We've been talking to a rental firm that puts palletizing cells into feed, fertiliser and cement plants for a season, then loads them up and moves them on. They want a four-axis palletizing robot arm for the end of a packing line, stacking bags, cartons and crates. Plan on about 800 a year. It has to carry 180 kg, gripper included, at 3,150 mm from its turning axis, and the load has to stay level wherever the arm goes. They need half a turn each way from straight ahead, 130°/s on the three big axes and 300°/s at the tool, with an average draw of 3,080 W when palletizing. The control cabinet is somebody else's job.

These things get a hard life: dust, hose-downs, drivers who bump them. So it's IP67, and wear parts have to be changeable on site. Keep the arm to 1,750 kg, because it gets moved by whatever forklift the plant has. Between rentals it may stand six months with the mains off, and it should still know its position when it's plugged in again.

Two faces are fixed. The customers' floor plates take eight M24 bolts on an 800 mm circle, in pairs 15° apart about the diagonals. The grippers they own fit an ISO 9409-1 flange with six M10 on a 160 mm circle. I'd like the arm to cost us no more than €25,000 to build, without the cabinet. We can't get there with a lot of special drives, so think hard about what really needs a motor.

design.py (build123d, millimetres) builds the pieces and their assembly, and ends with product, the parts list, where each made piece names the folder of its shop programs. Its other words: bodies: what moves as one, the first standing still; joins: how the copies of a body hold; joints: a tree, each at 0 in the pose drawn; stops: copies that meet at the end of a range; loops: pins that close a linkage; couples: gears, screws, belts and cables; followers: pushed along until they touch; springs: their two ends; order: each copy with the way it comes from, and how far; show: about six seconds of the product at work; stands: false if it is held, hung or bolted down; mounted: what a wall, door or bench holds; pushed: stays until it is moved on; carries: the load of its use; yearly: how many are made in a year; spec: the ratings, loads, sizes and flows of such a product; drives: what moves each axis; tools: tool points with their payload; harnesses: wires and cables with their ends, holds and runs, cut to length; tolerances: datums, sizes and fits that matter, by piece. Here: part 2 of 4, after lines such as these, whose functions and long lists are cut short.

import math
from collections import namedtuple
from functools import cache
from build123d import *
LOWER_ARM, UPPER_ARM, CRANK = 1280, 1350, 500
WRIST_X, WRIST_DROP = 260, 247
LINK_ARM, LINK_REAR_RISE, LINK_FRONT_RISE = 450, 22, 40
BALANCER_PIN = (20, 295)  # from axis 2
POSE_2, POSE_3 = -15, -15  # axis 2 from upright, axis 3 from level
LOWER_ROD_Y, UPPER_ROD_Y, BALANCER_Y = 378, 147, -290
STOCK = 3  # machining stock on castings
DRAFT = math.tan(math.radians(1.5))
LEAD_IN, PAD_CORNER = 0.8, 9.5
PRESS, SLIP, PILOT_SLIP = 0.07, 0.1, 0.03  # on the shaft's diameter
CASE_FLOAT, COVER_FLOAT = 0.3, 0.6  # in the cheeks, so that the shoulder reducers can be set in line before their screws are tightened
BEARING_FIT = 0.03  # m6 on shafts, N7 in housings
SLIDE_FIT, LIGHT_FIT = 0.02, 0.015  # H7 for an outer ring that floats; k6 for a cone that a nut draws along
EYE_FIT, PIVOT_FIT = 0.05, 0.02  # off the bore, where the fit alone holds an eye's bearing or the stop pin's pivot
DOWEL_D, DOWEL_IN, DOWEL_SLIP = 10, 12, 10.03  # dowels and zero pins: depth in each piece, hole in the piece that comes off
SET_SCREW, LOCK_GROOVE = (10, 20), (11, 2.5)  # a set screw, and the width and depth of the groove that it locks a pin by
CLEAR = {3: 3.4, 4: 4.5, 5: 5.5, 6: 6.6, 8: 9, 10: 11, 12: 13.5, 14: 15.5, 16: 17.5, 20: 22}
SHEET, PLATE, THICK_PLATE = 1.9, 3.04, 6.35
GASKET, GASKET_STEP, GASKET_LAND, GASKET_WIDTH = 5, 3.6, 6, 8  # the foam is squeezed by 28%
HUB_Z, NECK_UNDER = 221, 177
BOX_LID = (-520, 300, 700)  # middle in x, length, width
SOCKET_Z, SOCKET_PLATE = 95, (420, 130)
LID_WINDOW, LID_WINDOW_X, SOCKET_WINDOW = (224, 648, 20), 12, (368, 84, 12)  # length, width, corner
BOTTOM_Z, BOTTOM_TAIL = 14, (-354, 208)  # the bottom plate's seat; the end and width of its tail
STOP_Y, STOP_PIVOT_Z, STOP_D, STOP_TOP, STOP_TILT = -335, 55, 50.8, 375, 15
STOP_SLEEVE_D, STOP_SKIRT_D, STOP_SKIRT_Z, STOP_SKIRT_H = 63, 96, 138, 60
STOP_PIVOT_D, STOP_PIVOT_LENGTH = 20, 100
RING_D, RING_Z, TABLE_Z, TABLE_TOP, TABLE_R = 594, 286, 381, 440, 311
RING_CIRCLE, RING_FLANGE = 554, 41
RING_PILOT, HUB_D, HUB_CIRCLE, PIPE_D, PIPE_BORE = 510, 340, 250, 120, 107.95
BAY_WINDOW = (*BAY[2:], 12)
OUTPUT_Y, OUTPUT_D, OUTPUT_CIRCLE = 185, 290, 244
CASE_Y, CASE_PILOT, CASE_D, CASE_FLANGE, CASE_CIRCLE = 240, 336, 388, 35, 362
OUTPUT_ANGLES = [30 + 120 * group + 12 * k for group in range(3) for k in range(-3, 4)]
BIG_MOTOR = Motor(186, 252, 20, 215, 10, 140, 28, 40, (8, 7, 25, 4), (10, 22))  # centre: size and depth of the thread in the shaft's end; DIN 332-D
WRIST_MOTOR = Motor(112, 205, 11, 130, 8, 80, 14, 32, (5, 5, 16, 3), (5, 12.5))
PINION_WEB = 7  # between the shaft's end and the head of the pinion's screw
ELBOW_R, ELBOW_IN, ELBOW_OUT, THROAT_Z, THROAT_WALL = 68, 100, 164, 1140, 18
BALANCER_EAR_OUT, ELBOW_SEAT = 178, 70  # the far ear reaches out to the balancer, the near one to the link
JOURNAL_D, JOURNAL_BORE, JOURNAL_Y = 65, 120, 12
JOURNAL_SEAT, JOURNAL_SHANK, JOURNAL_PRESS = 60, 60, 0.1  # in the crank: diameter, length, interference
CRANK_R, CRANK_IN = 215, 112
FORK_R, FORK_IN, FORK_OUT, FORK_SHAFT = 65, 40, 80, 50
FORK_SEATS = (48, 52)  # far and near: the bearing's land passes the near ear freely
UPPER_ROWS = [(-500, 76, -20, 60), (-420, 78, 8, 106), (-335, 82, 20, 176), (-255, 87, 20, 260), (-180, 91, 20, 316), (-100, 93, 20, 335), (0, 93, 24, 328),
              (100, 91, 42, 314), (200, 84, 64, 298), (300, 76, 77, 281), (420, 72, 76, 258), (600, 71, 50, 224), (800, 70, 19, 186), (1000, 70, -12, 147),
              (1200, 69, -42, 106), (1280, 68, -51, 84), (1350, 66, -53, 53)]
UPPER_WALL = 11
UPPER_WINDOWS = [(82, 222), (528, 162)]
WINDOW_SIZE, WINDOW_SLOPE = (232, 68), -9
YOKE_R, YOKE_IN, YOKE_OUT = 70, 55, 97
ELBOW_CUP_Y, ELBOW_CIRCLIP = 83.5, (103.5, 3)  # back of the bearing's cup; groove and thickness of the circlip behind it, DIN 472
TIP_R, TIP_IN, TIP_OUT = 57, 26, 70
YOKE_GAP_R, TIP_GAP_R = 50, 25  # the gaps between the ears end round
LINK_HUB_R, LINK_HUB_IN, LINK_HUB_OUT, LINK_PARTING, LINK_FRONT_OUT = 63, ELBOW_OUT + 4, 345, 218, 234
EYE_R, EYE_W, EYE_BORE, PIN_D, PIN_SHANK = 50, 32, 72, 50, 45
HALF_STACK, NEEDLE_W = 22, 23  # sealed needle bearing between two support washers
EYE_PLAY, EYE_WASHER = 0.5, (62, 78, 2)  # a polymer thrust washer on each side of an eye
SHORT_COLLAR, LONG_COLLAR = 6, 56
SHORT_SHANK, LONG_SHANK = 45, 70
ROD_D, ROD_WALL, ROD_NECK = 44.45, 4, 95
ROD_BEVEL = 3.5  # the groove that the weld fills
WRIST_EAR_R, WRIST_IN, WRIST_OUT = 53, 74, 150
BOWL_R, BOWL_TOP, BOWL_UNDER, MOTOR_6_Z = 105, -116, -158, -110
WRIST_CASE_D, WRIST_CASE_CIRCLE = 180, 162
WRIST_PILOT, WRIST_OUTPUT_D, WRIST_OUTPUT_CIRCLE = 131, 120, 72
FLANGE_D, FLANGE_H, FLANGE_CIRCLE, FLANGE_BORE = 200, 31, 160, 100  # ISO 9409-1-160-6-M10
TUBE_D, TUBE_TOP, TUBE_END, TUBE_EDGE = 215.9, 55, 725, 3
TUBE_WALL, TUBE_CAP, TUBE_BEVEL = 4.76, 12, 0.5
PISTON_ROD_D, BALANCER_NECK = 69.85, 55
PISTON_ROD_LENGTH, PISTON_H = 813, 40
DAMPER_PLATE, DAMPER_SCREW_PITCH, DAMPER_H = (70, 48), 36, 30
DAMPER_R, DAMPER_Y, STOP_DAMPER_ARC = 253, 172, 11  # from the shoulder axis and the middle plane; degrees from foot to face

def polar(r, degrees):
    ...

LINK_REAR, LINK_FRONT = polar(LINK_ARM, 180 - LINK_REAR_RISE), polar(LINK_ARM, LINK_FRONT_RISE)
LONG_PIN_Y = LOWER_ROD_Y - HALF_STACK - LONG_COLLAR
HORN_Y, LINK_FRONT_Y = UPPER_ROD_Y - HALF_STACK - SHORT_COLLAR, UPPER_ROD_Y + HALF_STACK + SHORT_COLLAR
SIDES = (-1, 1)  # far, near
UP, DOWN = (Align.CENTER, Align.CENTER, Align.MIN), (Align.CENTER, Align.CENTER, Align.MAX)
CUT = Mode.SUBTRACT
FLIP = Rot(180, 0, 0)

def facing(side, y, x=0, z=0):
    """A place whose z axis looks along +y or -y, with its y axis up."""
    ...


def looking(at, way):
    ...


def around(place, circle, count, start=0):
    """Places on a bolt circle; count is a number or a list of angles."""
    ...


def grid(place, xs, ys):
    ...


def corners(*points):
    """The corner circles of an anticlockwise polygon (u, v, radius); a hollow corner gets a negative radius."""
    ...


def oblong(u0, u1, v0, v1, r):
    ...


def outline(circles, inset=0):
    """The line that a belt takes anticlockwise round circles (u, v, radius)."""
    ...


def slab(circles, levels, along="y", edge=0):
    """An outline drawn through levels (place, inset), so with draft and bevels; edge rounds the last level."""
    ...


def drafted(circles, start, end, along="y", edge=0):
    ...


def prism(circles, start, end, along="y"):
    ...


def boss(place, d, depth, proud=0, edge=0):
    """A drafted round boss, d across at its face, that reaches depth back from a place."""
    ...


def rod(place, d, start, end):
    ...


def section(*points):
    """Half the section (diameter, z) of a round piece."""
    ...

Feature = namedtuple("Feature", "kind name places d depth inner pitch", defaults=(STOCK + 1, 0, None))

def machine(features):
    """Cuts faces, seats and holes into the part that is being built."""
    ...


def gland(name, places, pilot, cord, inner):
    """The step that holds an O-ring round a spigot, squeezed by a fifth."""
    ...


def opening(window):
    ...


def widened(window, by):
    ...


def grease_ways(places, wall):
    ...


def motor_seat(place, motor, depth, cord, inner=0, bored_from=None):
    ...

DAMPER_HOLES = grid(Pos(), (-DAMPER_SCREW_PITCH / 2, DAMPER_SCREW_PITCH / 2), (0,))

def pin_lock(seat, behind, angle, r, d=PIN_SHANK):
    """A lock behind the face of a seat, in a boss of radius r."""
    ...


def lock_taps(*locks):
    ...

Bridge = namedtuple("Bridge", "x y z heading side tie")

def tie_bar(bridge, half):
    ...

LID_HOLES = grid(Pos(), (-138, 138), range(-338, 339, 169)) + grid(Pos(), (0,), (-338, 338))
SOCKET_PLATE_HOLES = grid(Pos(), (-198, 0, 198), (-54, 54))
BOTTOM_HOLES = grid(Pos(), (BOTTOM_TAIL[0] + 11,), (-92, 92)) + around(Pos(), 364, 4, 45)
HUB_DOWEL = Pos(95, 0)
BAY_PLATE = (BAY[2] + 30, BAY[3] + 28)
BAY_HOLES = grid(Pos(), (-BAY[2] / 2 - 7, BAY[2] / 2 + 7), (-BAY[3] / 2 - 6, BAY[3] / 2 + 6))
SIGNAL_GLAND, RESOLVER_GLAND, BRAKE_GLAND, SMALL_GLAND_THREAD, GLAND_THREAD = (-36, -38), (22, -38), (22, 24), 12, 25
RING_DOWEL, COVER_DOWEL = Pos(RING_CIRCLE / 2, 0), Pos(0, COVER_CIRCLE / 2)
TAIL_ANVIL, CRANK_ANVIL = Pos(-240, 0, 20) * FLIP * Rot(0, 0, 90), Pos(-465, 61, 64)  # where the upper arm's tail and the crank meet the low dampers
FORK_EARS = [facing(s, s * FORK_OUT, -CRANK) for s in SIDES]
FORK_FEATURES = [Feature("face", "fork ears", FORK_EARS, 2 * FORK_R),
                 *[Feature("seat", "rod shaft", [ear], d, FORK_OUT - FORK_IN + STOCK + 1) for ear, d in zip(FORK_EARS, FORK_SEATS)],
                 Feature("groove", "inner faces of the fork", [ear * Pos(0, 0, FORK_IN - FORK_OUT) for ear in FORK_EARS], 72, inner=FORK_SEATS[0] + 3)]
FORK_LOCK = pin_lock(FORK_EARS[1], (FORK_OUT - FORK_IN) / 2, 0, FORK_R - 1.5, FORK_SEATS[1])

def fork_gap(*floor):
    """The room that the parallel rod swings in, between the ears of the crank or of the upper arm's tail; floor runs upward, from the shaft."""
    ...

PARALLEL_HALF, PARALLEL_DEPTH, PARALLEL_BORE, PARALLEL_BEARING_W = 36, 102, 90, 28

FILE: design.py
PARALLEL_EYES = {s: [facing(s, s * PARALLEL_HALF, 0, z) for z in (0, LOWER_ARM)] for s in SIDES}


@cache
def parallel_rod_casting():
    half = PARALLEL_DEPTH / 2
    with BuildPart() as bar:
        for s in SIDES:
            add(drafted(oblong(-half, half, 0, LOWER_ARM, 12), 0, s * (PARALLEL_HALF - 1), edge=6))
            add([boss(eye, 2 * FORK_R - 4, PARALLEL_HALF, STOCK, 4) for eye in PARALLEL_EYES[s]])
            add(slab(oblong(-half + 20, half - 20, 90, LOWER_ARM - 90, 28), [(s * PARALLEL_HALF, 0), (s * 8, 8)], edge=6), mode=CUT)
    return bar.part


PARALLEL_ROD_FEATURES = [
    Feature("face", "eyes", PARALLEL_EYES[1] + PARALLEL_EYES[-1], 2 * FORK_R + 2, inner=76),
    Feature("seat", "bearing seats", PARALLEL_EYES[1], PARALLEL_BORE - BEARING_FIT, PARALLEL_HALF + PARALLEL_BEARING_W / 2, 78),
]


def parallel_rod_cores():
    return [rod(eye, 80, -2 * PARALLEL_HALF - 30, 30) for eye in PARALLEL_EYES[1]]


def make_parallel_rod():
    with BuildPart() as bar:
        add(parallel_rod_casting())
        add(parallel_rod_cores(), mode=CUT)
        machine(PARALLEL_ROD_FEATURES)
    return bar.part


# ============================================================ Upper arm

YOKE_EARS = [facing(s, s * YOKE_OUT) for s in SIDES]
TIP_EARS = [facing(s, s * TIP_OUT, UPPER_ARM) for s in SIDES]
# Beads across the floor, where it ends at the gaps of yoke and tip. The harness slides on the crown of the second
FLOOR_BEADS = [corners((-215, 0, 5), (-50, 0, 5), (-50, 62, 5), (-145, 62, 20), (-215, 26, 5)),
               corners((1170, -70, 3), (1290, -70, 3), (1290, -24, 3), (1232, -24, 10), (1212, -17, 30), (1170, -30, 3))]
YOKE_BLEND = [(0, 0, YOKE_R + 1), (-180, 33, 10), (-141, -58, -80)]  # the yoke's ears run tangent into the tail's floor
UPPER_BRIDGES = [Bridge(36, 0, 165, 35, 1, 20), Bridge(528, 0, 112, -8, 1, 20), Bridge(1130, 0, 25, 0, -1, -20)]
EQUIPMENT_PADS = [facing(s, s * y, x, z) for s in SIDES for x, y, z in ((360, 75, 176), (1130, 70, 44))]
EQUIPMENT_PITCH, EQUIPMENT_PAD = 36, (30, 68, 14)
HUMP_PADS = [Pos(-70, 0, 280) * Rot(0, -WINDOW_SLOPE, 0) * facing(s, s * 96) for s in SIDES]
YOKE_NIPPLES = [Pos(0, s * 63.5, 0) * Rot(0, 75, 0) * looking((YOKE_R, 0, 0), (1, 0, 0)) for s in SIDES]  # between each bearing and its inner seal


def upper_section(x, half, low, high, wall=0):
    """A box with round corners, crowned along the parting."""
    r = min(26, (high - low) / 4)
    return Plane.YZ.offset(x) * outline(corners((0, low, 300), (half, low + 3, r), (half, high - 3, r), (0, high, 300), (-half, high - 3, r), (-half, low + 3, r)), wall)


def ear_gap(half, r, *rows):
    """A gap with round ends, through rows (z, rear, front)."""
    return Solid.make_loft([Plane.XY.offset(z) * outline(oblong(rear, front, -half, half, r)) for z, rear, front in rows], ruled=True)


@cache
def upper_arm_skin():
    with BuildPart() as skin:
        add(Solid.make_loft([upper_section(*row) for row in UPPER_ROWS]))
        for s in SIDES:
            add(drafted([(0, 0, YOKE_R - 3), (270, 92, 16), (-90, 70, 30)], 0, s * (YOKE_OUT - 2), edge=10))
            add(drafted(YOKE_BLEND, 0, s * YOKE_R, edge=3))
        add([boss(ear, 2 * YOKE_R - 2, 50, STOCK, 4) for ear in YOKE_EARS])
        add([boss(ear, 2 * FORK_R - 4, 50, STOCK, 5) for ear in FORK_EARS])
        add([boss(ear, 2 * TIP_R - 2, 50, STOCK, 4) for ear in TIP_EARS])
        add([pad * drafted(opening(EQUIPMENT_PAD), -9, 2, "z") for pad in EQUIPMENT_PADS] + [pad * drafted(opening((50, 24, 5)), -9, 0, "z", 1.5) for pad in HUMP_PADS])
    return skin.part


@cache
def upper_arm_cores():
    length, height = WINDOW_SIZE
    with BuildPart() as room:
        add(Solid.make_loft([upper_section(*row, UPPER_WALL) for row in UPPER_ROWS]))
        split(bisect_by=Plane.YZ.offset(-355), keep=Keep.TOP)
        split(bisect_by=Plane.YZ.offset(UPPER_ARM - 75), keep=Keep.BOTTOM)
        for s in SIDES:
            add(prism([(0, 0, YOKE_R + 10), (180, 70, 20), (-100, 40, 30)], s * YOKE_IN, s * 110), mode=CUT)  # roots of the yoke
        add([prism(bead, -110, 110) for bead in FLOOR_BEADS], mode=CUT)
        add([pad * drafted(opening(EQUIPMENT_PAD), -24, 0, "z") for pad in EQUIPMENT_PADS] + [boss(TAIL_ANVIL, 104, 24)], mode=CUT)
        add(ear_gap(YOKE_IN - 0.5, YOKE_GAP_R, (-130, -115, 230), (100, -115, 170)))
        add(Pos(UPPER_ARM, 0, 0) * ear_gap(TIP_IN, TIP_GAP_R, (-110, -80, 110), (30, -150, 110), (150, -180, 110)))
        for x, z in UPPER_WINDOWS:
            add(Pos(x, 0, z) * Rot(0, -WINDOW_SLOPE, 0) * prism(oblong(-length / 2, length / 2, -height / 2, height / 2, height / 2 - 1), -140, 140))
        add([tie_bar(bridge, 100) for bridge in UPPER_BRIDGES], mode=CUT)
        add(fork_gap((160, -150, 5), (160, 6, 5), (82, 35, 20), (76, 150, 5)))
    return room.part.solids()


UPPER_ARM_FEATURES = [
    Feature("face", "yoke ears", YOKE_EARS, 2 * YOKE_R + 4),
    Feature("seat", "elbow bearings", YOKE_EARS, 100 - BEARING_FIT, YOKE_OUT - YOKE_IN + 2),
    Feature("groove", "circlip grooves", [facing(s, s * (ELBOW_CUP_Y + ELBOW_CIRCLIP[1])) for s in SIDES], ELBOW_CIRCLIP[0], ELBOW_CIRCLIP[1] + 0.15, 100),
    Feature("face", "tip ears", TIP_EARS, 2 * TIP_R + 4),
    Feature("seat", "wrist shafts", TIP_EARS, 42, TIP_OUT - TIP_IN + 1),
    *FORK_FEATURES,
    Feature("pad", "equipment pads", EQUIPMENT_PADS, widened(EQUIPMENT_PAD, 5)[:2], 3),
    Feature("tap", "equipment holes", [p for pad in EQUIPMENT_PADS for p in around(pad, EQUIPMENT_PITCH, 2, 90)], 10, 15),
]
UPPER_ARM_JIG = lock_taps(FORK_LOCK) + grease_ways(YOKE_NIPPLES, YOKE_R - 50)


def make_upper_arm():
    with BuildPart() as arm:
        add(upper_arm_skin())
        add(upper_arm_cores(), mode=CUT)
        machine(UPPER_ARM_FEATURES + UPPER_ARM_JIG)
    return arm.part


# ============================================================ Three-cornered link

LINK_REAR_BOSS, LINK_FRONT_BOSS = facing(1, LONG_PIN_Y, *LINK_REAR), facing(-1, LINK_FRONT_Y, *LINK_FRONT)
LINK_HUB = [facing(-1, LINK_HUB_IN), facing(1, LINK_HUB_OUT)]
LINK_LOCKS = [pin_lock(LINK_REAR_BOSS, LONG_SHANK / 2, 0, 47), pin_lock(LINK_FRONT_BOSS, SHORT_SHANK / 2, LINK_FRONT_RISE, 49.5)]
LINK_OUTLINE = [(0, 18, 42), (LINK_FRONT[0], LINK_FRONT[1] - 6, 26), (-185, 196, 50), (*LINK_REAR, 28)]
LINK_FACE = [(420, 226), (150, 244), (110, 262), (-180, 304), (-215, 292), (-480, 292)]  # the outer face from above: x, y
LINK_POCKET = corners((-170, 84, 14), (-50, 66, 14), (70, 70, 14), (104, 110, 14), (84, 246, 14), (-190, 206, 14))
LINK_PANELS = [corners((-345, 150, 10), (-192, 92, 12), (-210, 203, 12), (-345, 183, 10)), corners((128, 110, 12), (290, 262, 8), (285, 276, 5), (104, 250, 12))]
LINK_WEB, LINK_RECESS = 14, 12


def link_front(drop=0):
    """All that lies outside the link's outer face."""
    plan = Face(Wire.make_polygon([(x, y - drop, -120) for x, y in LINK_FACE] + [(-480, 400, -120), (420, 400, -120)]))
    return Pos(24, 0, 0) * Rot(0, -9, 0) * Solid.extrude(plan, (0, 0, 520))


@cache
def link_casting():
    with BuildPart() as link:
        add([drafted(LINK_OUTLINE, LINK_PARTING, 320), drafted(LINK_OUTLINE, LINK_PARTING, LINK_FRONT_Y + 8, edge=6)])
        add(link_front(), mode=CUT)
        add(slab(LINK_POCKET, [(170, 0), (320, 3)]).cut(link_front(LINK_WEB)), mode=CUT)
        for panel in LINK_PANELS:  # each arm is a sunken web between ribs
            add([slab(panel, [(170, 0), (320, 3)]).cut(link_front(LINK_RECESS + LINK_WEB)), slab(panel, [(200, 4), (320, 0)]) & link_front(LINK_RECESS)], mode=CUT)
        inner, outer, hub = LINK_PARTING - LINK_HUB_IN, LINK_HUB_OUT - LINK_PARTING, 2 * LINK_HUB_R - 6  # the hub's two drafts meet at the parting
        add([boss(LINK_HUB[1], hub, outer, STOCK, 3), boss(LINK_HUB[0], hub + 2 * (outer - inner) * DRAFT, inner, STOCK, 3)])
        add([boss(LINK_REAR_BOSS, 92, LONG_PIN_Y - LINK_PARTING, STOCK, 5), boss(facing(-1, 205, *LINK_REAR), 95.6, LINK_PARTING - 205, edge=6)])
        add([boss(LINK_FRONT_BOSS, 98, LINK_PARTING - LINK_FRONT_Y, STOCK, 5), boss(facing(1, LINK_FRONT_OUT, *LINK_FRONT), 99.5, LINK_FRONT_OUT - LINK_PARTING, edge=8)])
        add(Pos(-25, 0, 186) * Rot(0, -9, 0) * slab(oblong(-44, 44, -20, 20, 12), [(330, -1), (230, 2)]), mode=CUT)  # lifting slot
    return link.part


def link_cores():
    return [rod(facing(1, 0), 90, LINK_HUB_IN - 40, LINK_HUB_OUT + 40)]


LINK_FEATURES = [
    Feature("face", "hub ends", LINK_HUB, 2 * LINK_HUB_R + 2, inner=88),
    Feature("seat", "inner bearing", LINK_HUB[:1], 100 - BEARING_FIT, 36, 88),
    Feature("seat", "outer bearing", LINK_HUB[1:], 100 - BEARING_FIT, 53, 88),
    Feature("face", "pin bosses", [LINK_REAR_BOSS, LINK_FRONT_BOSS], 102),
    Feature("seat", "rear pin seat", [LINK_REAR_BOSS], PIN_SHANK, LONG_SHANK + 3),
    Feature("seat", "front pin seat", [LINK_FRONT_BOSS], PIN_SHANK, 60),
]
LINK_JIG = lock_taps(*LINK_LOCKS)


def make_link():
    with BuildPart() as link:
        add(link_casting())
        add(link_cores(), mode=CUT)
        machine(LINK_FEATURES + LINK_JIG)
    return link.part


# ============================================================ Wrist housing

WRIST_EARS = [facing(s, s * WRIST_OUT) for s in SIDES]
HORN_BOSS = facing(1, HORN_Y, *LINK_FRONT)
BOWL = Pos(WRIST_X, 0, BOWL_UNDER) * FLIP
MOTOR_6 = Pos(WRIST_X, 0, MOTOR_6_Z)
WRIST_RING_Y = 106  # retaining ring between the two bearings of an ear: the near pair locates the housing, the far pair floats
WRIST_FILLER = looking((WRIST_X + BOWL_R, 0, -138), (1, 0, 0))
WRIST_DOWEL = Pos(-WRIST_CASE_CIRCLE / 2, 0)  # at zero, a pin goes through the flange into the other end of this dowel's hole
HORN_LOCK = pin_lock(HORN_BOSS, SHORT_SHANK / 2, 90, 51.5)
TOOL_BRACKET = Plane((146, 0, -137), x_dir=(0, -1, 0), z_dir=(-1, 0, 0)).location
TOOL_BRACKET_HOLES = grid(Pos(), (-35, 35), (0,))
WRIST_BRIDGE = Bridge(40, 0, -62, -48, 1, 18)
EAR_NIPPLES = [Pos(0, s * 137, WRIST_EAR_R - 1.5) for s in SIDES]


@cache
def wrist_skin():
    horn = [(0, 0, WRIST_EAR_R - 4), (172, -138, 18), (308, -138, 18), (*LINK_FRONT, 47), (108, 14, -22)]
    web = [(0, 0, WRIST_EAR_R - 4), (172, -138, 18), (290, -138, 18), (215, -55, -55)]
    with BuildPart() as skin:
        add([drafted(horn, WRIST_IN, HORN_Y - 2, edge=9), drafted(web, -WRIST_IN, -HORN_Y + 10, edge=9)])
        add(slab(corners((172, -112, 24), (292, -112, 24), (338, 196, 20), (292, 204, 20), (172, -8, 40)), [(HORN_Y, 0), (HORN_Y - 11, 14)]), mode=CUT)
        add(slab(corners((160, -60, 20), (312, -60, 20), (350, 212, 18), (284, 220, 18), (160, 6, 20)), [(WRIST_IN - 1, 0), (WRIST_IN + 18, 6)]), mode=CUT)
        add([boss(ear, 2 * WRIST_EAR_R - 4, WRIST_OUT - WRIST_IN, STOCK, 4) for ear in WRIST_EARS])
        add(boss(HORN_BOSS, 102, HORN_Y - WRIST_IN - 1, STOCK, 4))
        with BuildSketch(Plane.XZ) as bowl:
            with Locations((WRIST_X, 0)):
                Polygon((0, BOWL_UNDER - STOCK), (BOWL_R - 10, BOWL_UNDER - STOCK), (BOWL_R, BOWL_TOP), (0, BOWL_TOP), align=None)
            fillet(bowl.vertices().sort_by(Axis.X)[-1], 6)
        revolve(axis=Axis((WRIST_X, 0, 0), (0, 0, 1)))
        add(prism(oblong(146, 250, -154, -119, 6), -WRIST_IN - 5, WRIST_IN + 5))
        add([boss(WRIST_FILLER, 20, 14), tie_bar(WRIST_BRIDGE, WRIST_IN + 5)])
        add(MOTOR_6 * drafted(oblong(-54, 54, -54, 54, 10), -10, STOCK, "z"))
    return skin.part


def wrist_cores():
    return [rod(facing(1, 0), 60, -WRIST_OUT - 35, WRIST_OUT + 35), rod(BOWL, 120, -30, 30)]


WRIST_FEATURES = [
    Feature("face", "ears", WRIST_EARS, 2 * WRIST_EAR_R + 2, inner=58),
    Feature("seat", "bearing seats", WRIST_EARS, 68 - BEARING_FIT, WRIST_OUT - WRIST_IN + 1, 58),
    Feature("face", "pin boss", [HORN_BOSS], 106),
    Feature("seat", "pin seat", [HORN_BOSS], PIN_SHANK, SHORT_SHANK + 3),
    Feature("fit", "floating seat", WRIST_EARS[:1], 68 + SLIDE_FIT, WRIST_OUT - WRIST_IN + 1),
    *[Feature("groove", "retaining ring", [facing(s, s * (WRIST_RING_Y + width / 2))], 71, width, 68) for s, width in zip(SIDES, (4.15, 2.65))],
    Feature("face", "reducer face", [BOWL], 2 * BOWL_R - 14, inner=116),
    Feature("seat", "reducer pilot", [BOWL], WRIST_PILOT, 8, 116),
    gland("reducer", [BOWL], WRIST_PILOT, 2, WRIST_PILOT),
    Feature("tap", "reducer screws", around(BOWL, WRIST_CASE_CIRCLE, 8, 22.5), 8, 18),
    Feature("ream", "dowel", [BOWL * WRIST_DOWEL], DOWEL_D, DOWEL_IN),
    Feature("pad", "motor face", [MOTOR_6], (109, 109)),
    *motor_seat(MOTOR_6, WRIST_MOTOR, 19, 2),
]
WRIST_JIG = [Feature("tap", "bracket screws", [TOOL_BRACKET * p for p in TOOL_BRACKET_HOLES], 8, 16),
             Feature("tap", "oil filler", [WRIST_FILLER], 10, 12, pitch=1),
             Feature("hole", "oil way", [WRIST_FILLER], 8, 48), *lock_taps(HORN_LOCK), *grease_ways(EAR_NIPPLES, WRIST_EAR_R - 35)]


def make_wrist_housing():
    with BuildPart() as housing:
        add(wrist_skin())
        add(wrist_cores(), mode=CUT)
        machine(WRIST_FEATURES + WRIST_JIG)
    return housing.part


# ============================================================ Turned pieces


def turned(*points, edge=0.6):
    """A round piece from its half section (diameter, z), taken anticlockwise; its outer corners are chamfered."""
    with BuildPart() as piece:
        with BuildSketch(Plane.XZ) as half:
            spots = [Vector(d / 2, z) for d, z in points]
            Polygon(*spots, align=None)
            outer = [b for a, b, c in zip(spots[-1:] + spots, spots, spots[1:] + spots) if b.X > 0 and (b - a).normalized().cross((c - b).normalized()).Z > 0.8]
            if edge:
                chamfer([v for v in half.vertices() if any((Vector(v) - b).length < 1e-6 for b in outer)], edge)
        revolve(axis=Axis.Z)
    return piece.part


def shaft(start, *steps, bore=0, edge=LEAD_IN):
    """A stepped shaft or sleeve: each step is (diameter, z at which it ends)."""
    points, z = [(bore, start)], start
    for d, end in steps:
        points, z = points + [(d, z), (d, end)], end
    return turned(*points, (bore, z), edge=edge)


LockNut = namedtuple("LockNut", "name d pitch outside width")
KM8, KM10, KM12 = LockNut("KM8", 40, 1.5, 58, 9), LockNut("KM10", 50, 1.5, 70, 11), LockNut("KM12", 60, 2, 80, 11)
Taper = namedtuple("Taper", "name bore outside width cup roller count")
BIG_TAPER, SMALL_TAPER = Taper("32013", 65, 100, 23, 17.5, 8, 24), Taper("32008", 40, 68, 19, 14.5, 6.4, 20)
# The elbow's cups back onto circlips. The near nut clamps its cone against the spacer, and so locates the arm; the far nut sets the preload.
ELBOW_CONE_Y, ELBOW_NUT_Y = ELBOW_CUP_Y - BIG_TAPER.width, YOKE_IN - 3
SEALING_RING_D = 85
LINK_CUP_Y = (LINK_HUB_IN + 36, LINK_HUB_OUT - 53)
LINK_NUT_Y, WRIST_NUT_Y = LINK_CUP_Y[1] + BIG_TAPER.width, WRIST_RING_Y + 1.25 + SMALL_TAPER.width
RELIEF = 4


def threaded_end(seat_d, nut, z, overhang=RELIEF):
    """The steps of a seat, a relief and the thread of a lock nut at z; what the nut clamps overhangs the seat."""
    return [(seat_d, z - overhang), (nut.d - 2 * nut.pitch, z - overhang + RELIEF), (nut.d, z + nut.width + 2)]


def locked_seat(d, middle, end):
    """The steps of a seat with the groove for its set screw."""
    width, depth = LOCK_GROOVE
    return [(d, middle - width / 2), (round(d) - 2 * depth, middle + width / 2), (d, end)]


ELBOW_END = [ELBOW_NUT_Y - KM12.width - 2, (KM12.d, ELBOW_NUT_Y), (KM12.d - 2 * KM12.pitch, ELBOW_NUT_Y + RELIEF), (BIG_TAPER.bore + LIGHT_FIT, ELBOW_IN + 1)]


def make_link_shaft():
    return shaft(*ELBOW_END, (ELBOW_SEAT + PRESS, ELBOW_OUT), (85, LINK_CUP_Y[0] - BIG_TAPER.width), *threaded_end(BIG_TAPER.bore + LIGHT_FIT, KM12, LINK_NUT_Y))


def make_balancer_shaft():
    return shaft(*ELBOW_END, (ELBOW_SEAT + PRESS, BALANCER_EAR_OUT), (80, -BALANCER_Y - HALF_STACK), *threaded_end(PIN_D, KM10, -BALANCER_Y + HALF_STACK, 0.5))


def make_elbow_spacer():
    return shaft(ELBOW_CUP_Y, (80, ELBOW_IN), bore=BIG_TAPER.bore + 0.2)


def make_elbow_sealing_ring():
    """The inner lip seal runs on it."""
    return shaft(ELBOW_NUT_Y, (SEALING_RING_D, ELBOW_CONE_Y), bore=BIG_TAPER.bore + SLIP, edge=0.5)


def make_wrist_shaft():
    return shaft(TIP_IN + 2, (42 + PRESS, TIP_OUT), (50, WRIST_RING_Y - 1.25 - SMALL_TAPER.width), *threaded_end(SMALL_TAPER.bore + BEARING_FIT, KM8, WRIST_NUT_Y))

def rod_pin(collar, shank):
    """The middle of the eye that it carries lies at z = 0."""
    face = -HALF_STACK - collar
    return shaft(face - shank, *locked_seat(PIN_SHANK + PRESS, face - shank / 2, face), (68, -HALF_STACK), *threaded_end(PIN_D, KM10, HALF_STACK, 0.5))


def make_long_pin():
    return rod_pin(LONG_COLLAR, LONG_SHANK)


def make_short_pin():
    return rod_pin(SHORT_COLLAR, SHORT_SHANK)


def make_support_washer():
    """Its hub clamps the bearing's inner ring and centres the thrust washer."""
    bore, _, thickness = EYE_WASHER
    return shaft(NEEDLE_W / 2, (bore - 0.2, EYE_W / 2 + EYE_PLAY + thickness), (80, HALF_STACK), bore=PIN_D + 0.2, edge=0.5)


FORK_HEAD, FORK_PRESS = FORK_OUT + 5, 0.05
PARALLEL_SHAFT_JIG = [Feature("tap", "puller thread", [Pos(0, 0, FORK_HEAD)], 12, 20)]


def parallel_rod_shaft_blank():
    """Three steps, so that each fit is pressed only over its own length."""
    far, near = (d + FORK_PRESS for d in FORK_SEATS)
    return shaft(-FORK_OUT, (far, 2 - FORK_IN), (FORK_SHAFT + LIGHT_FIT, FORK_IN + 1), *locked_seat(near, (FORK_IN + FORK_OUT) / 2, FORK_OUT), (62, FORK_HEAD), edge=0.5)


def make_parallel_rod_shaft():
    with BuildPart() as piece:
        add(parallel_rod_shaft_blank())
        machine(PARALLEL_SHAFT_JIG)
    return piece.part


def make_thrust_washer():
    """With its cover flange."""
    return shaft(PARALLEL_BEARING_W / 2, (60, FORK_IN - 3), (98, FORK_IN - 0.1), bore=FORK_SHAFT + 0.2, edge=0.5)


JOURNAL_BEARINGS, JOURNAL_BEARING_W = (43.5, 85), 38  # the outer rings float in the lower arm


def make_crank_journal():
    return shaft(JOURNAL_BEARINGS[0] - JOURNAL_BEARING_W / 2, (JOURNAL_D + BEARING_FIT, JOURNAL_BEARINGS[1] + JOURNAL_BEARING_W / 2), (75, CRANK_IN + 2),
                 (JOURNAL_SEAT + JOURNAL_PRESS, CRANK_IN + 2 + JOURNAL_SHANK))


def make_spacer_sleeve():
    return shaft(JOURNAL_BEARINGS[0] + JOURNAL_BEARING_W / 2, (75, JOURNAL_BEARINGS[1] - JOURNAL_BEARING_W / 2), bore=JOURNAL_D + 0.2, edge=0.5)


PIPE_COLLAR, CABLE_GUIDE_IN, CABLE_GUIDE_RIM = (138, 6), 14, 5


def make_cable_pipe():
    return shaft(0, PIPE_COLLAR, (PIPE_D, TABLE_TOP + 2 - HUB_Z), bore=PIPE_BORE, edge=1.5)


def make_cable_guide():
    """A round rubber mouth for each end of the way through axis 1, 2% larger than its bore"""
    with BuildPart() as guide:
        with BuildSketch(Plane.XZ) as half:
            r = PIPE_BORE / 2
            Polygon((r - 5, -CABLE_GUIDE_IN), (r - 0.5, -CABLE_GUIDE_IN), (r + 1.1, 3 - CABLE_GUIDE_IN), (r + 1.1, 0), (PIPE_D / 2, 0), (PIPE_D / 2 - 0.2, CABLE_GUIDE_RIM),
                    (r - 4.7, CABLE_GUIDE_RIM), align=None)
            fillet(half.vertices().group_by(Axis.Y)[-1].sort_by(Axis.X)[0], 6.5)
            fillet(half.vertices().group_by(Axis.Y)[-1].sort_by(Axis.X)[-1], 2)
        revolve(axis=Axis.Z)
    return guide.part


FLANGE_DISC, FLANGE_PILOT = 24, 8  # the screw heads stay clear of the ISO 9409 pilot
FLANGE_SEAT, FLANGE_RIM = 22.5, 4
FLANGE_DOWEL, FLANGE_DRAIN = Pos(*polar(43, 90)), Pos(0, 0, FLANGE_PILOT + 5) * FLIP
FLANGE_FEATURES = [
    Feature("bore", "screw heads", around(Pos(0, 0, FLANGE_PILOT) * FLIP, WRIST_OUTPUT_CIRCLE, 6), 23, FLANGE_SEAT - FLANGE_PILOT),
    Feature("hole", "output screws", around(Pos(0, 0, FLANGE_SEAT) * FLIP, WRIST_OUTPUT_CIRCLE, 6), CLEAR[14], FLANGE_H - FLANGE_SEAT + 0.5),
    Feature("tap", "tool screws", around(FLIP, FLANGE_CIRCLE, 6, 30), 10, 16),
    Feature("ream", "locating pin", around(FLIP, FLANGE_CIRCLE, 1), 10, 12),
    Feature("ream", "dowel and zero hole", [FLANGE_DOWEL * Pos(0, 0, FLANGE_PILOT) * FLIP, WRIST_DOWEL * FLIP], DOWEL_D, FLANGE_DISC + 0.5),
    Feature("bore", "drain plug seat", [Pos(0, 0, FLANGE_PILOT) * FLIP], 16, FLANGE_DRAIN.position.Z - FLANGE_PILOT),
    Feature("tap", "oil drain", [FLANGE_DRAIN], 10, FLANGE_H - FLANGE_DRAIN.position.Z + 2.5, pitch=1),
]


def tool_flange_blank():
    top = FLANGE_H + FLANGE_RIM
    return turned((0, FLANGE_PILOT), (FLANGE_BORE, FLANGE_PILOT), (FLANGE_BORE, 0), (FLANGE_D, 0), (FLANGE_D, FLANGE_DISC), (140, FLANGE_DISC), (140, top),
                  (WRIST_OUTPUT_D, top), (WRIST_OUTPUT_D, FLANGE_H), (0, FLANGE_H), edge=LEAD_IN)


def make_tool_flange():
    with BuildPart() as flange:
        add(tool_flange_blank())
        machine(FLANGE_FEATURES)
    return flange.part


STOP_HEEL = 25
STOP_PIN_JIG = [Feature("hole", "pivot", [facing(1, STOP_D / 2)], STOP_PIVOT_D + 0.5, STOP_D + 4)]


def stop_pin_blank():
    return shaft(-STOP_HEEL, (STOP_D, STOP_TOP - STOP_PIVOT_Z), edge=3)


def make_stop_pin():
    with BuildPart() as pin:
        add(stop_pin_blank())
        machine(STOP_PIN_JIG)
    return pin.part


def make_stop_sleeve():
    """It cushions the lug's blow, and its skirt covers the pin's pocket."""
    length, skirt = STOP_TOP - STOP_SKIRT_Z - 4, STOP_SKIRT_H
    return turned((STOP_SKIRT_D - 10, 0), (STOP_SKIRT_D, 0), (STOP_SLEEVE_D + 2.4, skirt), (STOP_SLEEVE_D - 1.2, length), (STOP_D - 1.2, length), (STOP_D - 1.2, skirt), edge=0)


# ============================================================ Levelling rods and balancer

Eye = namedtuple("Eye", "neck d spigot length")
ROD_EYE, BALANCER_EYE = Eye(ROD_NECK, ROD_D, ROD_D - 2 * ROD_WALL - 0.5, 12), Eye(BALANCER_NECK, 54, 24.8, 12)
PISTON_EYE, EYE_PITCH = Eye(BALANCER_NECK, 54, 27, 36), 2  # screwed into the rod with thread lock, so that wiper and guide ring can be changed
NIPPLE = Rot(0, 0, 135) * looking((EYE_R, 0, 0), (1, 0, 0))  # over the groove and hole in the bearing's outer ring
EYE_JIG = [Feature("tap", "grease nipple", [NIPPLE], 6, 12)]


def eye_casting(eye):
    """A ring about z, with a neck along x."""
    flare = min(eye.neck - 4, 78)
    with BuildPart() as casting:
        add([boss(place * Pos(0, 0, EYE_W / 2), 2 * EYE_R - 1, EYE_W / 2, 2, 3) for place in (Pos(), FLIP)])
        neck = section((0, 39), (29, 39), (29, 43), (eye.d, flare), (eye.d, eye.neck + 1), (eye.spigot + 5, eye.neck + 2), (eye.spigot + 4, eye.neck + eye.length + 0.8),
                       (0, eye.neck + eye.length + 2.4))
        add(Rot(0, 90, 0) * Rot(0, 0, 90) * Solid.revolve(neck, 360, Axis.Z))
        revolve(section((0, -21), (EYE_BORE - 4, -21), (EYE_BORE - 7, 0), (EYE_BORE - 4, 21), (0, 21)), Axis.Z, mode=CUT)
    return casting.part


def eye_features(eye):
    faces, shoulder = [place * Pos(0, 0, EYE_W / 2) for place in (FLIP, Pos())], looking((eye.neck, 0, 0), (1, 0, 0))
    return [Feature("face", "sides", faces, 2 * EYE_R + 1, (eye.d - EYE_W) / 2, 60), Feature("seat", "bearing seat", faces[1:], EYE_BORE - EYE_FIT, EYE_W + 0.5, 60),
            Feature("face", "spigot end", [shoulder * Pos(0, 0, eye.length)], eye.spigot + 8), Feature("spigot", "spigot", [shoulder], eye.spigot, eye.length, eye.d + 2)]


def machined_eye(eye):
    with BuildPart() as piece:
        add(eye_casting(eye))
        machine(eye_features(eye) + EYE_JIG)
    return piece.part


def make_rod_eye():
    """Its bevelled shoulder lets the weld go through the tube's wall, onto the spigot as a backing."""
    groove = section((ROD_D - 2 * ROD_BEVEL, 0), (ROD_D + 2, -ROD_BEVEL - 1), (ROD_D + 2, 0))
    with BuildPart() as piece:
        add(machined_eye(ROD_EYE))
        add(looking((ROD_NECK, 0, 0), (1, 0, 0)) * Solid.revolve(groove, 360, Axis.Z), mode=CUT)
    return piece.part


def make_balancer_eye():
    return machined_eye(BALANCER_EYE)


def make_piston_rod_eye():
    with BuildPart() as piece:
        add(machined_eye(PISTON_EYE))
        add(looking((PISTON_EYE.neck, 0, 0), (1, 0, 0)) * tube(PISTON_EYE.spigot + 2, EYE_PITCH + 1, RELIEF), mode=CUT)
    return piece.part


def tube(d, wall, length):
    with BuildPart() as piece:
        with BuildSketch():
            Circle(d / 2)
            Circle(d / 2 - wall, mode=CUT)
        extrude(amount=length)
    return piece.part


LOWER_TUBE, UPPER_TUBE, BALANCER_TUBE = LOWER_ARM - 2 * ROD_NECK, UPPER_ARM - 2 * ROD_NECK, TUBE_END - TUBE_TOP - 2 * TUBE_CAP
TUBE_BORE = TUBE_D - 2 * TUBE_WALL
IN_TUBE = TUBE_BORE - 2  # goes into the tube as it is drawn
# The rod runs in a long guide ring, and the piston stands 6 clear of the tube
GUIDE_D, GUIDE_FROM, GUIDE_TO, GUIDE_CIRCLIP = 90, 14, 135, (93.5, 3)
GUIDE_TUBE_D, GUIDE_TUBE_BORE, GUIDE_TUBE_LENGTH, GUIDE_FOOT = 110, 82.55, 270, (104, 50)
PISTON_D, PISTON_SEAT, PISTON_SCREW_SEAT = 194, 24, 20
SPRING_SEAT, SPRING_STEP = TUBE_CAP + 6, 8  # at each end a step centres the outer spring and carries the inner one
SERVICE_HOLES = grid(FLIP, (-76, 76), (0,))  # two M12 x 50 screwed in here hold the piston while the balancer is fitted or taken off
BALANCER_HEAD_JIG = [Feature("tap", "service screws", SERVICE_HOLES, 12, SPRING_SEAT + 4)]
# Shot-peened and greased springs, 5 to 15 kN together; neither can buckle.
Spring = namedtuple("Spring", "wire outer coils free hand")
OUTER_SPRING, INNER_SPRING = Spring(19, 200, 12, 795, "right"), Spring(16, 156, 14, 695, "left")
OUTER_PILOT, INNER_PILOT = (spring.outer - 2 * spring.wire - 2 for spring in (OUTER_SPRING, INNER_SPRING))


def rod_tube(length):
    with BuildPart() as piece:
        add(tube(ROD_D, ROD_WALL, length))
        chamfer(piece.edges().filter_by(GeomType.CIRCLE).group_by(SortBy.RADIUS)[-1], TUBE_BEVEL)
    return piece.part


def make_lower_rod_tube():
    return rod_tube(LOWER_TUBE)


def make_upper_rod_tube():
    return rod_tube(UPPER_TUBE)


def make_balancer_tube():
    """Its bevelled ends and the caps' chamfers make the grooves for the welds."""
    with BuildPart() as piece:
        add(tube(TUBE_D, TUBE_WALL, BALANCER_TUBE))
        chamfer(piece.edges().filter_by(GeomType.CIRCLE), TUBE_BEVEL)
    return piece.part


CAP_RIM = [(TUBE_D - 2 * TUBE_EDGE, 0), (TUBE_D, TUBE_EDGE), (TUBE_D, TUBE_CAP), (IN_TUBE, TUBE_CAP), (IN_TUBE, SPRING_SEAT)]


def balancer_head_blank():
    return turned((25, 0), *CAP_RIM, (25, SPRING_SEAT), edge=LEAD_IN)


def make_balancer_head():
    with BuildPart() as head:
        add(balancer_head_blank())
        machine(BALANCER_HEAD_JIG)
    return head.part


def make_balancer_end():
    (foot, top), step = GUIDE_FOOT, SPRING_SEAT + SPRING_STEP
    return turned((foot, TUBE_EDGE), (foot + 2 * TUBE_EDGE, 0), *CAP_RIM, (OUTER_PILOT, SPRING_SEAT), (OUTER_PILOT, step), (INNER_PILOT, step),
                  (INNER_PILOT, top), (foot, top), edge=LEAD_IN)


def make_guide_tube():
    """It holds the guide ring, and is the inner spring's mandrel."""
    (foot, top), (groove, width) = GUIDE_FOOT, GUIDE_CIRCLIP
    return turned((GUIDE_D, 0), (foot + PRESS, 0), (foot + PRESS, top), (GUIDE_TUBE_D, top), (GUIDE_TUBE_D, GUIDE_TUBE_LENGTH - 15), (GUIDE_TUBE_D - 10, GUIDE_TUBE_LENGTH),
                  (GUIDE_TUBE_BORE, GUIDE_TUBE_LENGTH), (GUIDE_TUBE_BORE, GUIDE_TO), (GUIDE_D, GUIDE_TO), (GUIDE_D, GUIDE_FROM), (groove, GUIDE_FROM),
                  (groove, GUIDE_FROM - width - 0.15), (GUIDE_D, GUIDE_FROM - width - 0.15), edge=0.4)


def make_guide_ring():
    """It has room to grow 1 in length when warm."""
    return shaft(GUIDE_FROM, (GUIDE_D - SLIP, GUIDE_TO - 1), bore=PISTON_ROD_D + 0.3)


def make_piston():
    """Its hub stands on the end of the rod at z = 0. The screw's head is sunk in its disc, which leaves more room for the springs."""
    step = PISTON_SEAT - SPRING_STEP
    return turned((CLEAR[20], 0), (70, 0), (70, -10), (INNER_PILOT, -10), (INNER_PILOT, step), (OUTER_PILOT, step), (OUTER_PILOT, PISTON_SEAT), (PISTON_D, PISTON_SEAT),
                  (PISTON_D, PISTON_H), (33, PISTON_H), (33, PISTON_SCREW_SEAT), (CLEAR[20], PISTON_SCREW_SEAT), edge=0.3)


PISTON_ROD_JIG = [Feature("tap", "eye", [FLIP], PISTON_EYE.spigot, PISTON_EYE.length + 4, pitch=EYE_PITCH), Feature("tap", "piston screw", [Pos(0, 0, PISTON_ROD_LENGTH)], 20, 40)]


def make_piston_rod():
    with BuildPart() as bar:
        Cylinder(PISTON_ROD_D / 2, PISTON_ROD_LENGTH, align=UP)
        machine(PISTON_ROD_JIG)
    return bar.part


ELBOW_FROM_PIN = Vector(*polar(LOWER_ARM, 90 - POSE_2)) - Vector(BALANCER_PIN)
SPRING_FITTED = round(BALANCER_NECK + PISTON_ROD_LENGTH + PISTON_SEAT - ELBOW_FROM_PIN.length + TUBE_END - SPRING_SEAT, 2)
INNER_FITTED = SPRING_FITTED - 2 * SPRING_STEP


def make_outer_spring():
    return tube(OUTER_SPRING.outer, OUTER_SPRING.wire, SPRING_FITTED)


def make_inner_spring():
    return tube(INNER_SPRING.outer, INNER_SPRING.wire, INNER_FITTED)


def make_damper_plate():
    return plate(DAMPER_PLATE, THICK_PLATE, (CLEAR[8], DAMPER_HOLES), corner=7)


def damper_block(face):
    """The rubber on a damper plate. The screws go down its wells, and clamp only the steel."""
    with BuildPart() as damper:
        with BuildSketch(Plane.XY.offset(THICK_PLATE)):
            RectangleRounded(*widened((*DAMPER_PLATE, 7), -1))
        extrude(amount=60, taper=1)
        split(bisect_by=Plane(face), keep=Keep.BOTTOM)
        fillet(damper.faces().sort_by(Axis.Z)[-1].edges(), 2)
        add([screw * Solid.make_cone(7, 8.2, 66) for screw in DAMPER_HOLES], mode=CUT)
    return damper.part


def make_damper():
    """A drive's peak torque squeezes it by 10 at most, of the 15 above the screw heads."""
    return damper_block(Pos(0, 0, DAMPER_H))


def make_stop_damper():
    """Its face lies flat on the frame's lug. A drive's peak torque, 43 kN or 16 MPa, squeezes it by 17 of the 30 above the screw heads"""
    return damper_block(Pos(-DAMPER_R, 0) * Rot(0, -STOP_DAMPER_ARC, 0))


# ============================================================ Sheet metal and boards


def plate(size, thickness, *holes, corner=8, window=None):
    """A flat plate; holes are (diameter, places)."""
    with BuildPart() as piece:
        with BuildSketch():
            RectangleRounded(*size, corner)
            for d, places in holes:
                with Locations(*places):
                    Circle(d / 2, mode=CUT)
            if window:
                RectangleRounded(*window, 2, mode=CUT)
        extrude(amount=thickness)
    return piece.part


POWER_CUT_OUT, POWER_SCREWS = (113, 36), grid(Pos(), (-65, 65), (-16, 16))  # size 24B bulkhead housing
ROUND_SOCKETS, AIR_PORTS = grid(Pos(), (-102, 102), (0,)), grid(Pos(), (-146, 146), (0,))  # signals, tool; air
SOCKET_THREAD, AIR_THREAD = 25, 22


def make_base_lid():
    return plate(BOX_LID[1:], SHEET, (CLEAR[6], LID_HOLES))


def make_connector_plate():
    return plate(SOCKET_PLATE, PLATE, (CLEAR[6], SOCKET_PLATE_HOLES), (CLEAR[4], POWER_SCREWS), (SOCKET_THREAD + 0.3, ROUND_SOCKETS), (AIR_THREAD + 0.3, AIR_PORTS), window=POWER_CUT_OUT)


def make_bottom_plate():
    with BuildPart() as piece:
        with BuildSketch() as shape:
            Circle(194)
            Rectangle(-BOTTOM_TAIL[0], BOTTOM_TAIL[1], align=(Align.MAX, Align.CENTER))
            fillet(shape.vertices(), 10)
            with Locations(*BOTTOM_HOLES):
                Circle(CLEAR[6] / 2 + 0.2, mode=CUT)
            with PolarLocations(150, 3):  # drains for what comes down the cable pipe
                Circle(8, mode=CUT)
        extrude(amount=SHEET)
    return piece.part


def make_hub_washer():
    """One of three arcs under the hub screws."""
    with BuildPart() as piece:
        with BuildSketch():
            SlotArc(Edge.make_circle(HUB_CIRCLE / 2, start_angle=0, end_angle=100), 31)
            with Locations(*around(Pos(), HUB_CIRCLE, 18)[:6]):
                Circle(CLEAR[16] / 2, mode=CUT)
        extrude(amount=PLATE)
    return piece.part


# The board room, seen from outside
STANDOFF, BOARD, BOARD_CORNER = 10, 1.6, 2
MEASURE_BOARD, MEASURE_AT, BRAKE_BOARD, BRAKE_AT = (126, 64), Pos(0, -22), (126, 40), Pos(0, 34)
MEASURE_HOLES, BRAKE_HOLES = grid(Pos(), (-58, 58), (-27, 27)), grid(Pos(), (-58, 58), (-15, 15))
BUTTONS, BUTTON_HOLE, GUARD_H = grid(Pos(), (-39, -13, 13, 39), (10,)), 12, 44
GUARD_AT = Pos(0, (BAY_PLATE[1] - GUARD_H) / 2)


def make_board_cover():
    return plate(BAY_PLATE, PLATE, (CLEAR[6], BAY_HOLES), (BUTTON_HOLE, [BRAKE_AT * b for b in BUTTONS]))


def make_button_guard():
    """The buttons lie 4 below its face, so that only a fingertip reaches them."""
    back = GUARD_AT.inverse()
    return plate((BAY_PLATE[0], GUARD_H), THICK_PLATE, (CLEAR[6], [back * p for p in BAY_HOLES[1::2]]), (BUTTON_HOLE + 7, [back * BRAKE_AT * b for b in BUTTONS]))


def gasket(window):
    with BuildPart() as piece:
        with BuildSketch():
            RectangleRounded(*widened(window, GASKET_LAND))
            RectangleRounded(*widened(window, GASKET_LAND - GASKET_WIDTH), mode=CUT)
        extrude(amount=GASKET)
    return piece.part


def make_bay_gasket():
    return gasket(BAY_WINDOW)


def make_lid_gasket():
    return gasket(LID_WINDOW)


def make_connector_gasket():
    return gasket(SOCKET_WINDOW)


def make_measurement_board():
    return plate(MEASURE_BOARD, BOARD, (3.2, MEASURE_HOLES), corner=BOARD_CORNER)


def make_brake_release_board():
    return plate(BRAKE_BOARD, BOARD, (3.2, BRAKE_HOLES), corner=BOARD_CORNER)


BRACKET_TAIL, BRACKET_SIDE, BRACKET_RISE, BRACKET_DROP, BRACKET_WING, BEND_R = 48, 72, 20, 58, 94, 4
# Tool socket, air, air. They look sideways, so that their plugs and hoses stay above the gripper.
TOOL_PORTS = [looking((BRACKET_SIDE, y, z), (1, 0, 0)) for y, z in ((0, 72), (-19, 34), (-38, 72))]


def make_tool_bracket():
    inner = BRACKET_SIDE - PLATE
    with BuildPart() as bracket:
        with BuildSketch(Plane.XZ.offset(-BRACKET_RISE)) as angle:
            Polygon((-BRACKET_TAIL, 0), (BRACKET_SIDE, 0), (BRACKET_SIDE, BRACKET_WING), (inner, BRACKET_WING), (inner, PLATE), (-BRACKET_TAIL, PLATE), align=None)
            fillet(angle.vertices().sort_by_distance((inner, PLATE))[0], BEND_R)
            fillet(angle.vertices().sort_by_distance((BRACKET_SIDE, 0))[0], BEND_R + PLATE)
        extrude(amount=BRACKET_RISE + BRACKET_DROP)
        with Locations(*TOOL_BRACKET_HOLES):
            Hole(CLEAR[8] / 2)
        for port, thread in zip(TOOL_PORTS, (SOCKET_THREAD, AIR_THREAD, AIR_THREAD)):
            with Locations(port):
                Hole(thread / 2 + 0.15, 2 * PLATE)
    return bracket.part


# ============================================================ Bought drives


def ring(bore, outside, start, end):
    return shaft(start, (outside, end), bore=bore, edge=0)


def drilled(piece, d, depth, places):
    with BuildPart() as part:
        add(piece)
        with Locations(*places):
            Cylinder(d / 2, depth, align=DOWN, mode=CUT)
    return part.part


def motor_outline(motor):
    half, flat = motor.side / 2, motor.side * 0.225
    with BuildSketch() as octagon:
        Polygon(*[(Rot(0, 0, a) * Pos(half, v)).position for a in range(0, 360, 90) for v in (-flat, flat)], align=None)
        fillet(octagon.vertices(), motor.side / 20)
    return octagon.sketch


def shaft_end(motor, beyond=0):
    return Pos(0, 0, -motor.reach - beyond) * FLIP


def shaft_key(motor):
    width, height, length, depth = motor.key
    with BuildPart() as key:
        with BuildSketch(Plane.YZ.offset(motor.shaft / 2 - depth)):
            with Locations((0, -10 - length / 2)):
                SlotOverall(length, width, rotation=90)
        extrude(amount=height)
    return key.part


# A motor's cables come in by a gland, and are plugged in under a cover. inlet, cover: places that look outward; depth: from the inlet to the
# sockets for brake, power and resolver, which stand pitch apart; screws: on the cover
Terminals = namedtuple("Terminals", "inlet thread depth pitch cover screws")
END_COVER, SIDE_BOX, COVER_GRIP = 10, (64, 76, 40), 5  # the large motors' cover is their rear end; the wrist motor has a box on its side
SIDE_COVER = facing(-1, -WRIST_MOTOR.side / 2 - SIDE_BOX[2], 0, WRIST_MOTOR.length - 6 - SIDE_BOX[1] / 2)
TERMINALS = {
    BIG_MOTOR: Terminals(facing(-1, -BIG_MOTOR.side / 2, 15, 221), 32, 140, 30, Pos(0, 0, BIG_MOTOR.length - END_COVER), around(Pos(), 170, 4, 45)),
    WRIST_MOTOR: Terminals(SIDE_COVER * Pos(0, -SIDE_BOX[1] / 2, -18) * Rot(90, 0, 0), GLAND_THREAD, 68, 15, SIDE_COVER, grid(Pos(), (-27.5, 27.5), (-32, 32))),
}


def motor_parts(motor):
    """Housing, lid, stator, front and rear bearing, brake, resolver and rotor. The flange lies on z = 0, the shaft points down."""
    a, journal, room = motor.side, motor.shaft + 2, TERMINALS[motor]

    def z(share):
        return round(share * motor.length)

    with BuildPart() as housing:
        with BuildSketch():
            RectangleRounded(a, a, a / 10)
            with Locations(*around(Pos(), motor.circle, 4, 45)):
                Circle(CLEAR[motor.screw] / 2, mode=CUT)
        extrude(amount=motor.flange)
        extrude(motor_outline(motor), amount=z(0.78))
        Cylinder((motor.pilot - PILOT_SLIP) / 2, 6, align=DOWN)
        with Locations(*around(Pos(0, 0, motor.flange), a * 1.2, 4, 45)):  # flutes over the screws
            Cylinder(a * 0.12, motor.length, align=UP, mode=CUT)
        add([rod(Rot(0, 0, turn) * looking((a / 2, v * a, z(share)), (1, 0, 0)), a / 30, -4, 0)
             for turn in (0, 180) for v in (-0.17, 0.17) for share in (0.14, 0.72)], mode=CUT)  # blind holes for a fan cowl
        add(shaft(-6, (journal + 0.5, z(0.02)), (a * 0.36, z(0.1)), (a * 0.88, z(0.54)), (a * 0.36, z(0.62)), (a * 0.76, z(0.78)), edge=0), mode=CUT)
    with BuildPart() as lid:
        if motor == BIG_MOTOR:
            extrude(Pos(0, 0, z(0.78)) * motor_outline(motor), amount=motor.length - END_COVER - z(0.78))
            add(rod(room.cover, a * 0.84, -41, 0).split(Plane(room.inlet).offset(-room.depth)), mode=CUT)
        else:
            width, height, out = SIDE_BOX
            extrude(Pos(0, 0, z(0.78)) * motor_outline(motor), amount=motor.length - z(0.78))
            fillet(lid.edges().group_by(Axis.Z)[-1], a / 30)
            add(room.cover * FLIP * plate((width, height), out, corner=5))
            add(room.cover * FLIP * plate((width - 18, 2 * room.depth - height), out - 3, corner=2), mode=CUT)
        add([rod(room.inlet, room.thread, -24, 0)] + [rod(room.cover * p, 4, -10, 0) for p in room.screws], mode=CUT)
    stator = ring(a * 0.52 + 1.6, a * 0.88, z(0.11), z(0.53))
    bearings = [ring(journal + 0.04, a * 0.36, z(start), z(start) + z(0.07)) for start in (0.02, 0.545)]
    rotor = shaft(-motor.reach, (motor.shaft, -8), (journal, z(0.02) + z(0.07)), (journal + 8, z(0.14)), (a * 0.52, z(0.5)), (journal + 8, z(0.545)), (journal, z(0.77)), edge=0)
    return [housing.part, lid.part, stator, *bearings, ring(journal + 1, a * 0.76, z(0.62), z(0.73)), ring(journal + 1, a * 0.34, z(0.73), z(0.78)),
            drilled(rotor - shaft_key(motor), *motor.centre, [shaft_end(motor)])]


def motor_cover(motor):
    """Its gasket is not drawn"""
    screws = TERMINALS[motor].screws
    if motor == WRIST_MOTOR:
        return plate(SIDE_BOX[:2], COVER_GRIP, (CLEAR[4], screws), corner=5)
    with BuildPart() as cover:
        extrude(motor_outline(motor), amount=END_COVER)
        fillet(cover.edges().group_by(Axis.Z)[-1], 5)
        chamfer(cover.edges().group_by(Axis.Z)[0], 1)
        with Locations(*[Pos(0, 0, END_COVER) * p for p in screws]):
            CounterBoreHole(CLEAR[4] / 2, 4, END_COVER - COVER_GRIP)
        add(rod(Pos(), motor.side * 0.42, END_COVER - 1, END_COVER), mode=CUT)
    return cover.part


def input_gear(motor, d, start, end):
    """A reducer's pinion; z as on the motor. It slides over the key and is screwed to the shaft's end, so no fitting force goes through the motor's bearings."""
    (width, height, length, depth), sleeve, bore = motor.key, motor.shaft + 14, motor.shaft + SLIDE_FIT
    hole, well, seat = CLEAR[motor.centre[0]], 2 * motor.centre[0], -motor.reach - PINION_WEB
    nose = [(hole, seat)] + [(well, seat), (well, start)] * (start < seat)
    with BuildPart() as pinion:
        add(turned(*nose, (d, start), (d, end), (sleeve, end), (sleeve, -8), (bore + 2 * LEAD_IN, -8), (bore, -8 - LEAD_IN), (bore, -motor.reach), (hole, -motor.reach), edge=0))
        with Locations((0, 0, -8)):
            Box(motor.shaft / 2 - depth + height + 0.3, width + 0.02, length + 3, align=(Align.MIN, Align.CENTER, Align.MAX), mode=CUT)
    return pinion.part


# O-rings in the output faces: bore, cord
OUTPUT_RING, WRIST_OUTPUT_RING, FLANGE_SCREW_RING = (200, 3), (36, 2), (15.5, 1.5)


def face_groove(bore, cord):
    return ring(bore, bore + 2.7 * cord, 0, 0.8 * cord)


def carrier(body, spur_circle, spur_d, start, end):
    """A reducer's output with its two cycloid discs, and the spur gears of its three eccentric shafts."""
    with BuildPart() as piece:
        add(body)
        for place in around(Pos(), spur_circle, 3, 30):
            add([rod(place, spur_d, start, end), rod(place, spur_d / 3, start - 8, start)])
    return piece.part


HUB_TAPS, OUTPUT_TAPS, WRIST_TAPS = around(FLIP, HUB_CIRCLE, 18), around(Rot(0, 180, 0), OUTPUT_CIRCLE, OUTPUT_ANGLES), around(FLIP, WRIST_OUTPUT_CIRCLE, 6)
RING_UNDER, RING_TOP = RING_Z - HUB_Z, TABLE_Z - HUB_Z
DRAIN = Pos(*polar(238, 210), RING_UNDER) * FLIP


def dowel_hole(place, depth=DOWEL_IN + 1):
    """The pilot centres a reducer and the dowel only clocks it, so its hole is a short radial slot."""
    x, y, _ = place.position
    with BuildPart() as slot:
        with BuildSketch(Plane(place.position, x_dir=(x, y, 0), z_dir=Plane(place).z_dir)):
            SlotCenterToCenter(1, DOWEL_SLIP)
        extrude(amount=-depth)
    return slot.part


def axis_1_reducer():
    """Hub, centre gear, case and main bearings; the hub's face lies on z = 0."""
    collar_d, collar_h = PIPE_COLLAR
    hub = turned((collar_d + 1, 0), (HUB_D - PILOT_SLIP, 0), (HUB_D - PILOT_SLIP, 22), (330, 22), (330, 48), (388, 48), (388, 68), (340, 68), (340, 70), (388, 70), (388, 90), (330, 90),
                 (330, 116), (344, 116), (344, 126), (170, 126), (170, 131), (150, 131), (150, 152), (160, 152), (160, 156), (PIPE_D + 0.1, 156), (PIPE_D + 0.1, collar_h + 2.4),
                 (PIPE_D + 8.1, collar_h + 2.4), (PIPE_D + 8.1, collar_h), (collar_d + 1, collar_h), edge=0)
    with BuildPart() as case:
        add(turned((HUB_D + 0.5, 8), (424, 8), (448, RING_UNDER), (RING_D, RING_UNDER), (RING_D, RING_TOP), (RING_PILOT - PILOT_SLIP, RING_TOP), (RING_PILOT - PILOT_SLIP, RING_TOP + 7),
                   (490, RING_TOP + 7), (490, 120), (390, 120), (390, 22), (HUB_D + 0.5, 22), edge=1))
        with Locations((0, RING_D / 2 + 22, RING_UNDER + 2)):  # the lug that meets the stop pin
            Box(44, 66, RING_TOP - RING_UNDER - 4, align=UP)
        with BuildSketch(Plane.XY.offset(RING_UNDER)):  # scallops for the screw heads
            with PolarLocations(RING_CIRCLE / 2 + 14, 24, 7.5):
                SlotOverall(55, 27)
        extrude(amount=RING_TOP - RING_UNDER - RING_FLANGE, mode=CUT)
        with Locations(*around(Pos(0, 0, RING_TOP), RING_CIRCLE, 24, 7.5)):
            Cylinder(CLEAR[12] / 2, RING_FLANGE, align=DOWN, mode=CUT)
        add([rod(DRAIN, 20, -16, 0), rod(DRAIN, 12, -56, 0), rod(DRAIN, 28, 0, 30), dowel_hole(Pos(0, 0, RING_TOP) * RING_DOWEL)], mode=CUT)
        add([rod(Rot(0, 0, a) * looking((RING_D / 2, 0, RING_UNDER + 36), (1, 0, 0)), 10, -18, 1) for a in range(0, 360, 15) if a != 90], mode=CUT)  # for extra stops
        with Locations((-RING_D / 2, 0, RING_UNDER)):  # zero mark, over the cone on the base
            Box(90, 2, 4, mode=CUT)
            Box(4, 2, 40, mode=CUT)
    return [drilled(hub - dowel_hole(HUB_DOWEL * FLIP), 16, 28, HUB_TAPS), ring(150.05, 400, 131.05, 151.95), case.part, ring(330.04, 390, 0, 24)]


def shoulder_reducer():
    """Output, case and main bearing; the output's face lies on z = 0."""
    seat = CASE_Y - OUTPUT_Y
    output = shaft(0, (OUTPUT_D - PILOT_SLIP, 30), (270, 52), (308, 68), (280, 70), (308, 86), (270, 110), (284, 118), bore=48, edge=0) - face_groove(*OUTPUT_RING)
    case = shaft(29, (CASE_PILOT - CASE_FLOAT, seat), (CASE_D, seat + CASE_FLANGE), (CASE_PILOT - PILOT_SLIP, 112), bore=310)
    return [drilled(carrier(output, 149, 104, 122, 136), 12, 24, OUTPUT_TAPS),
            drilled(case, CLEAR[12], CASE_FLANGE, around(Pos(0, 0, seat + CASE_FLANGE), CASE_CIRCLE, 24)), ring(270.04, 310, 0, 20)]
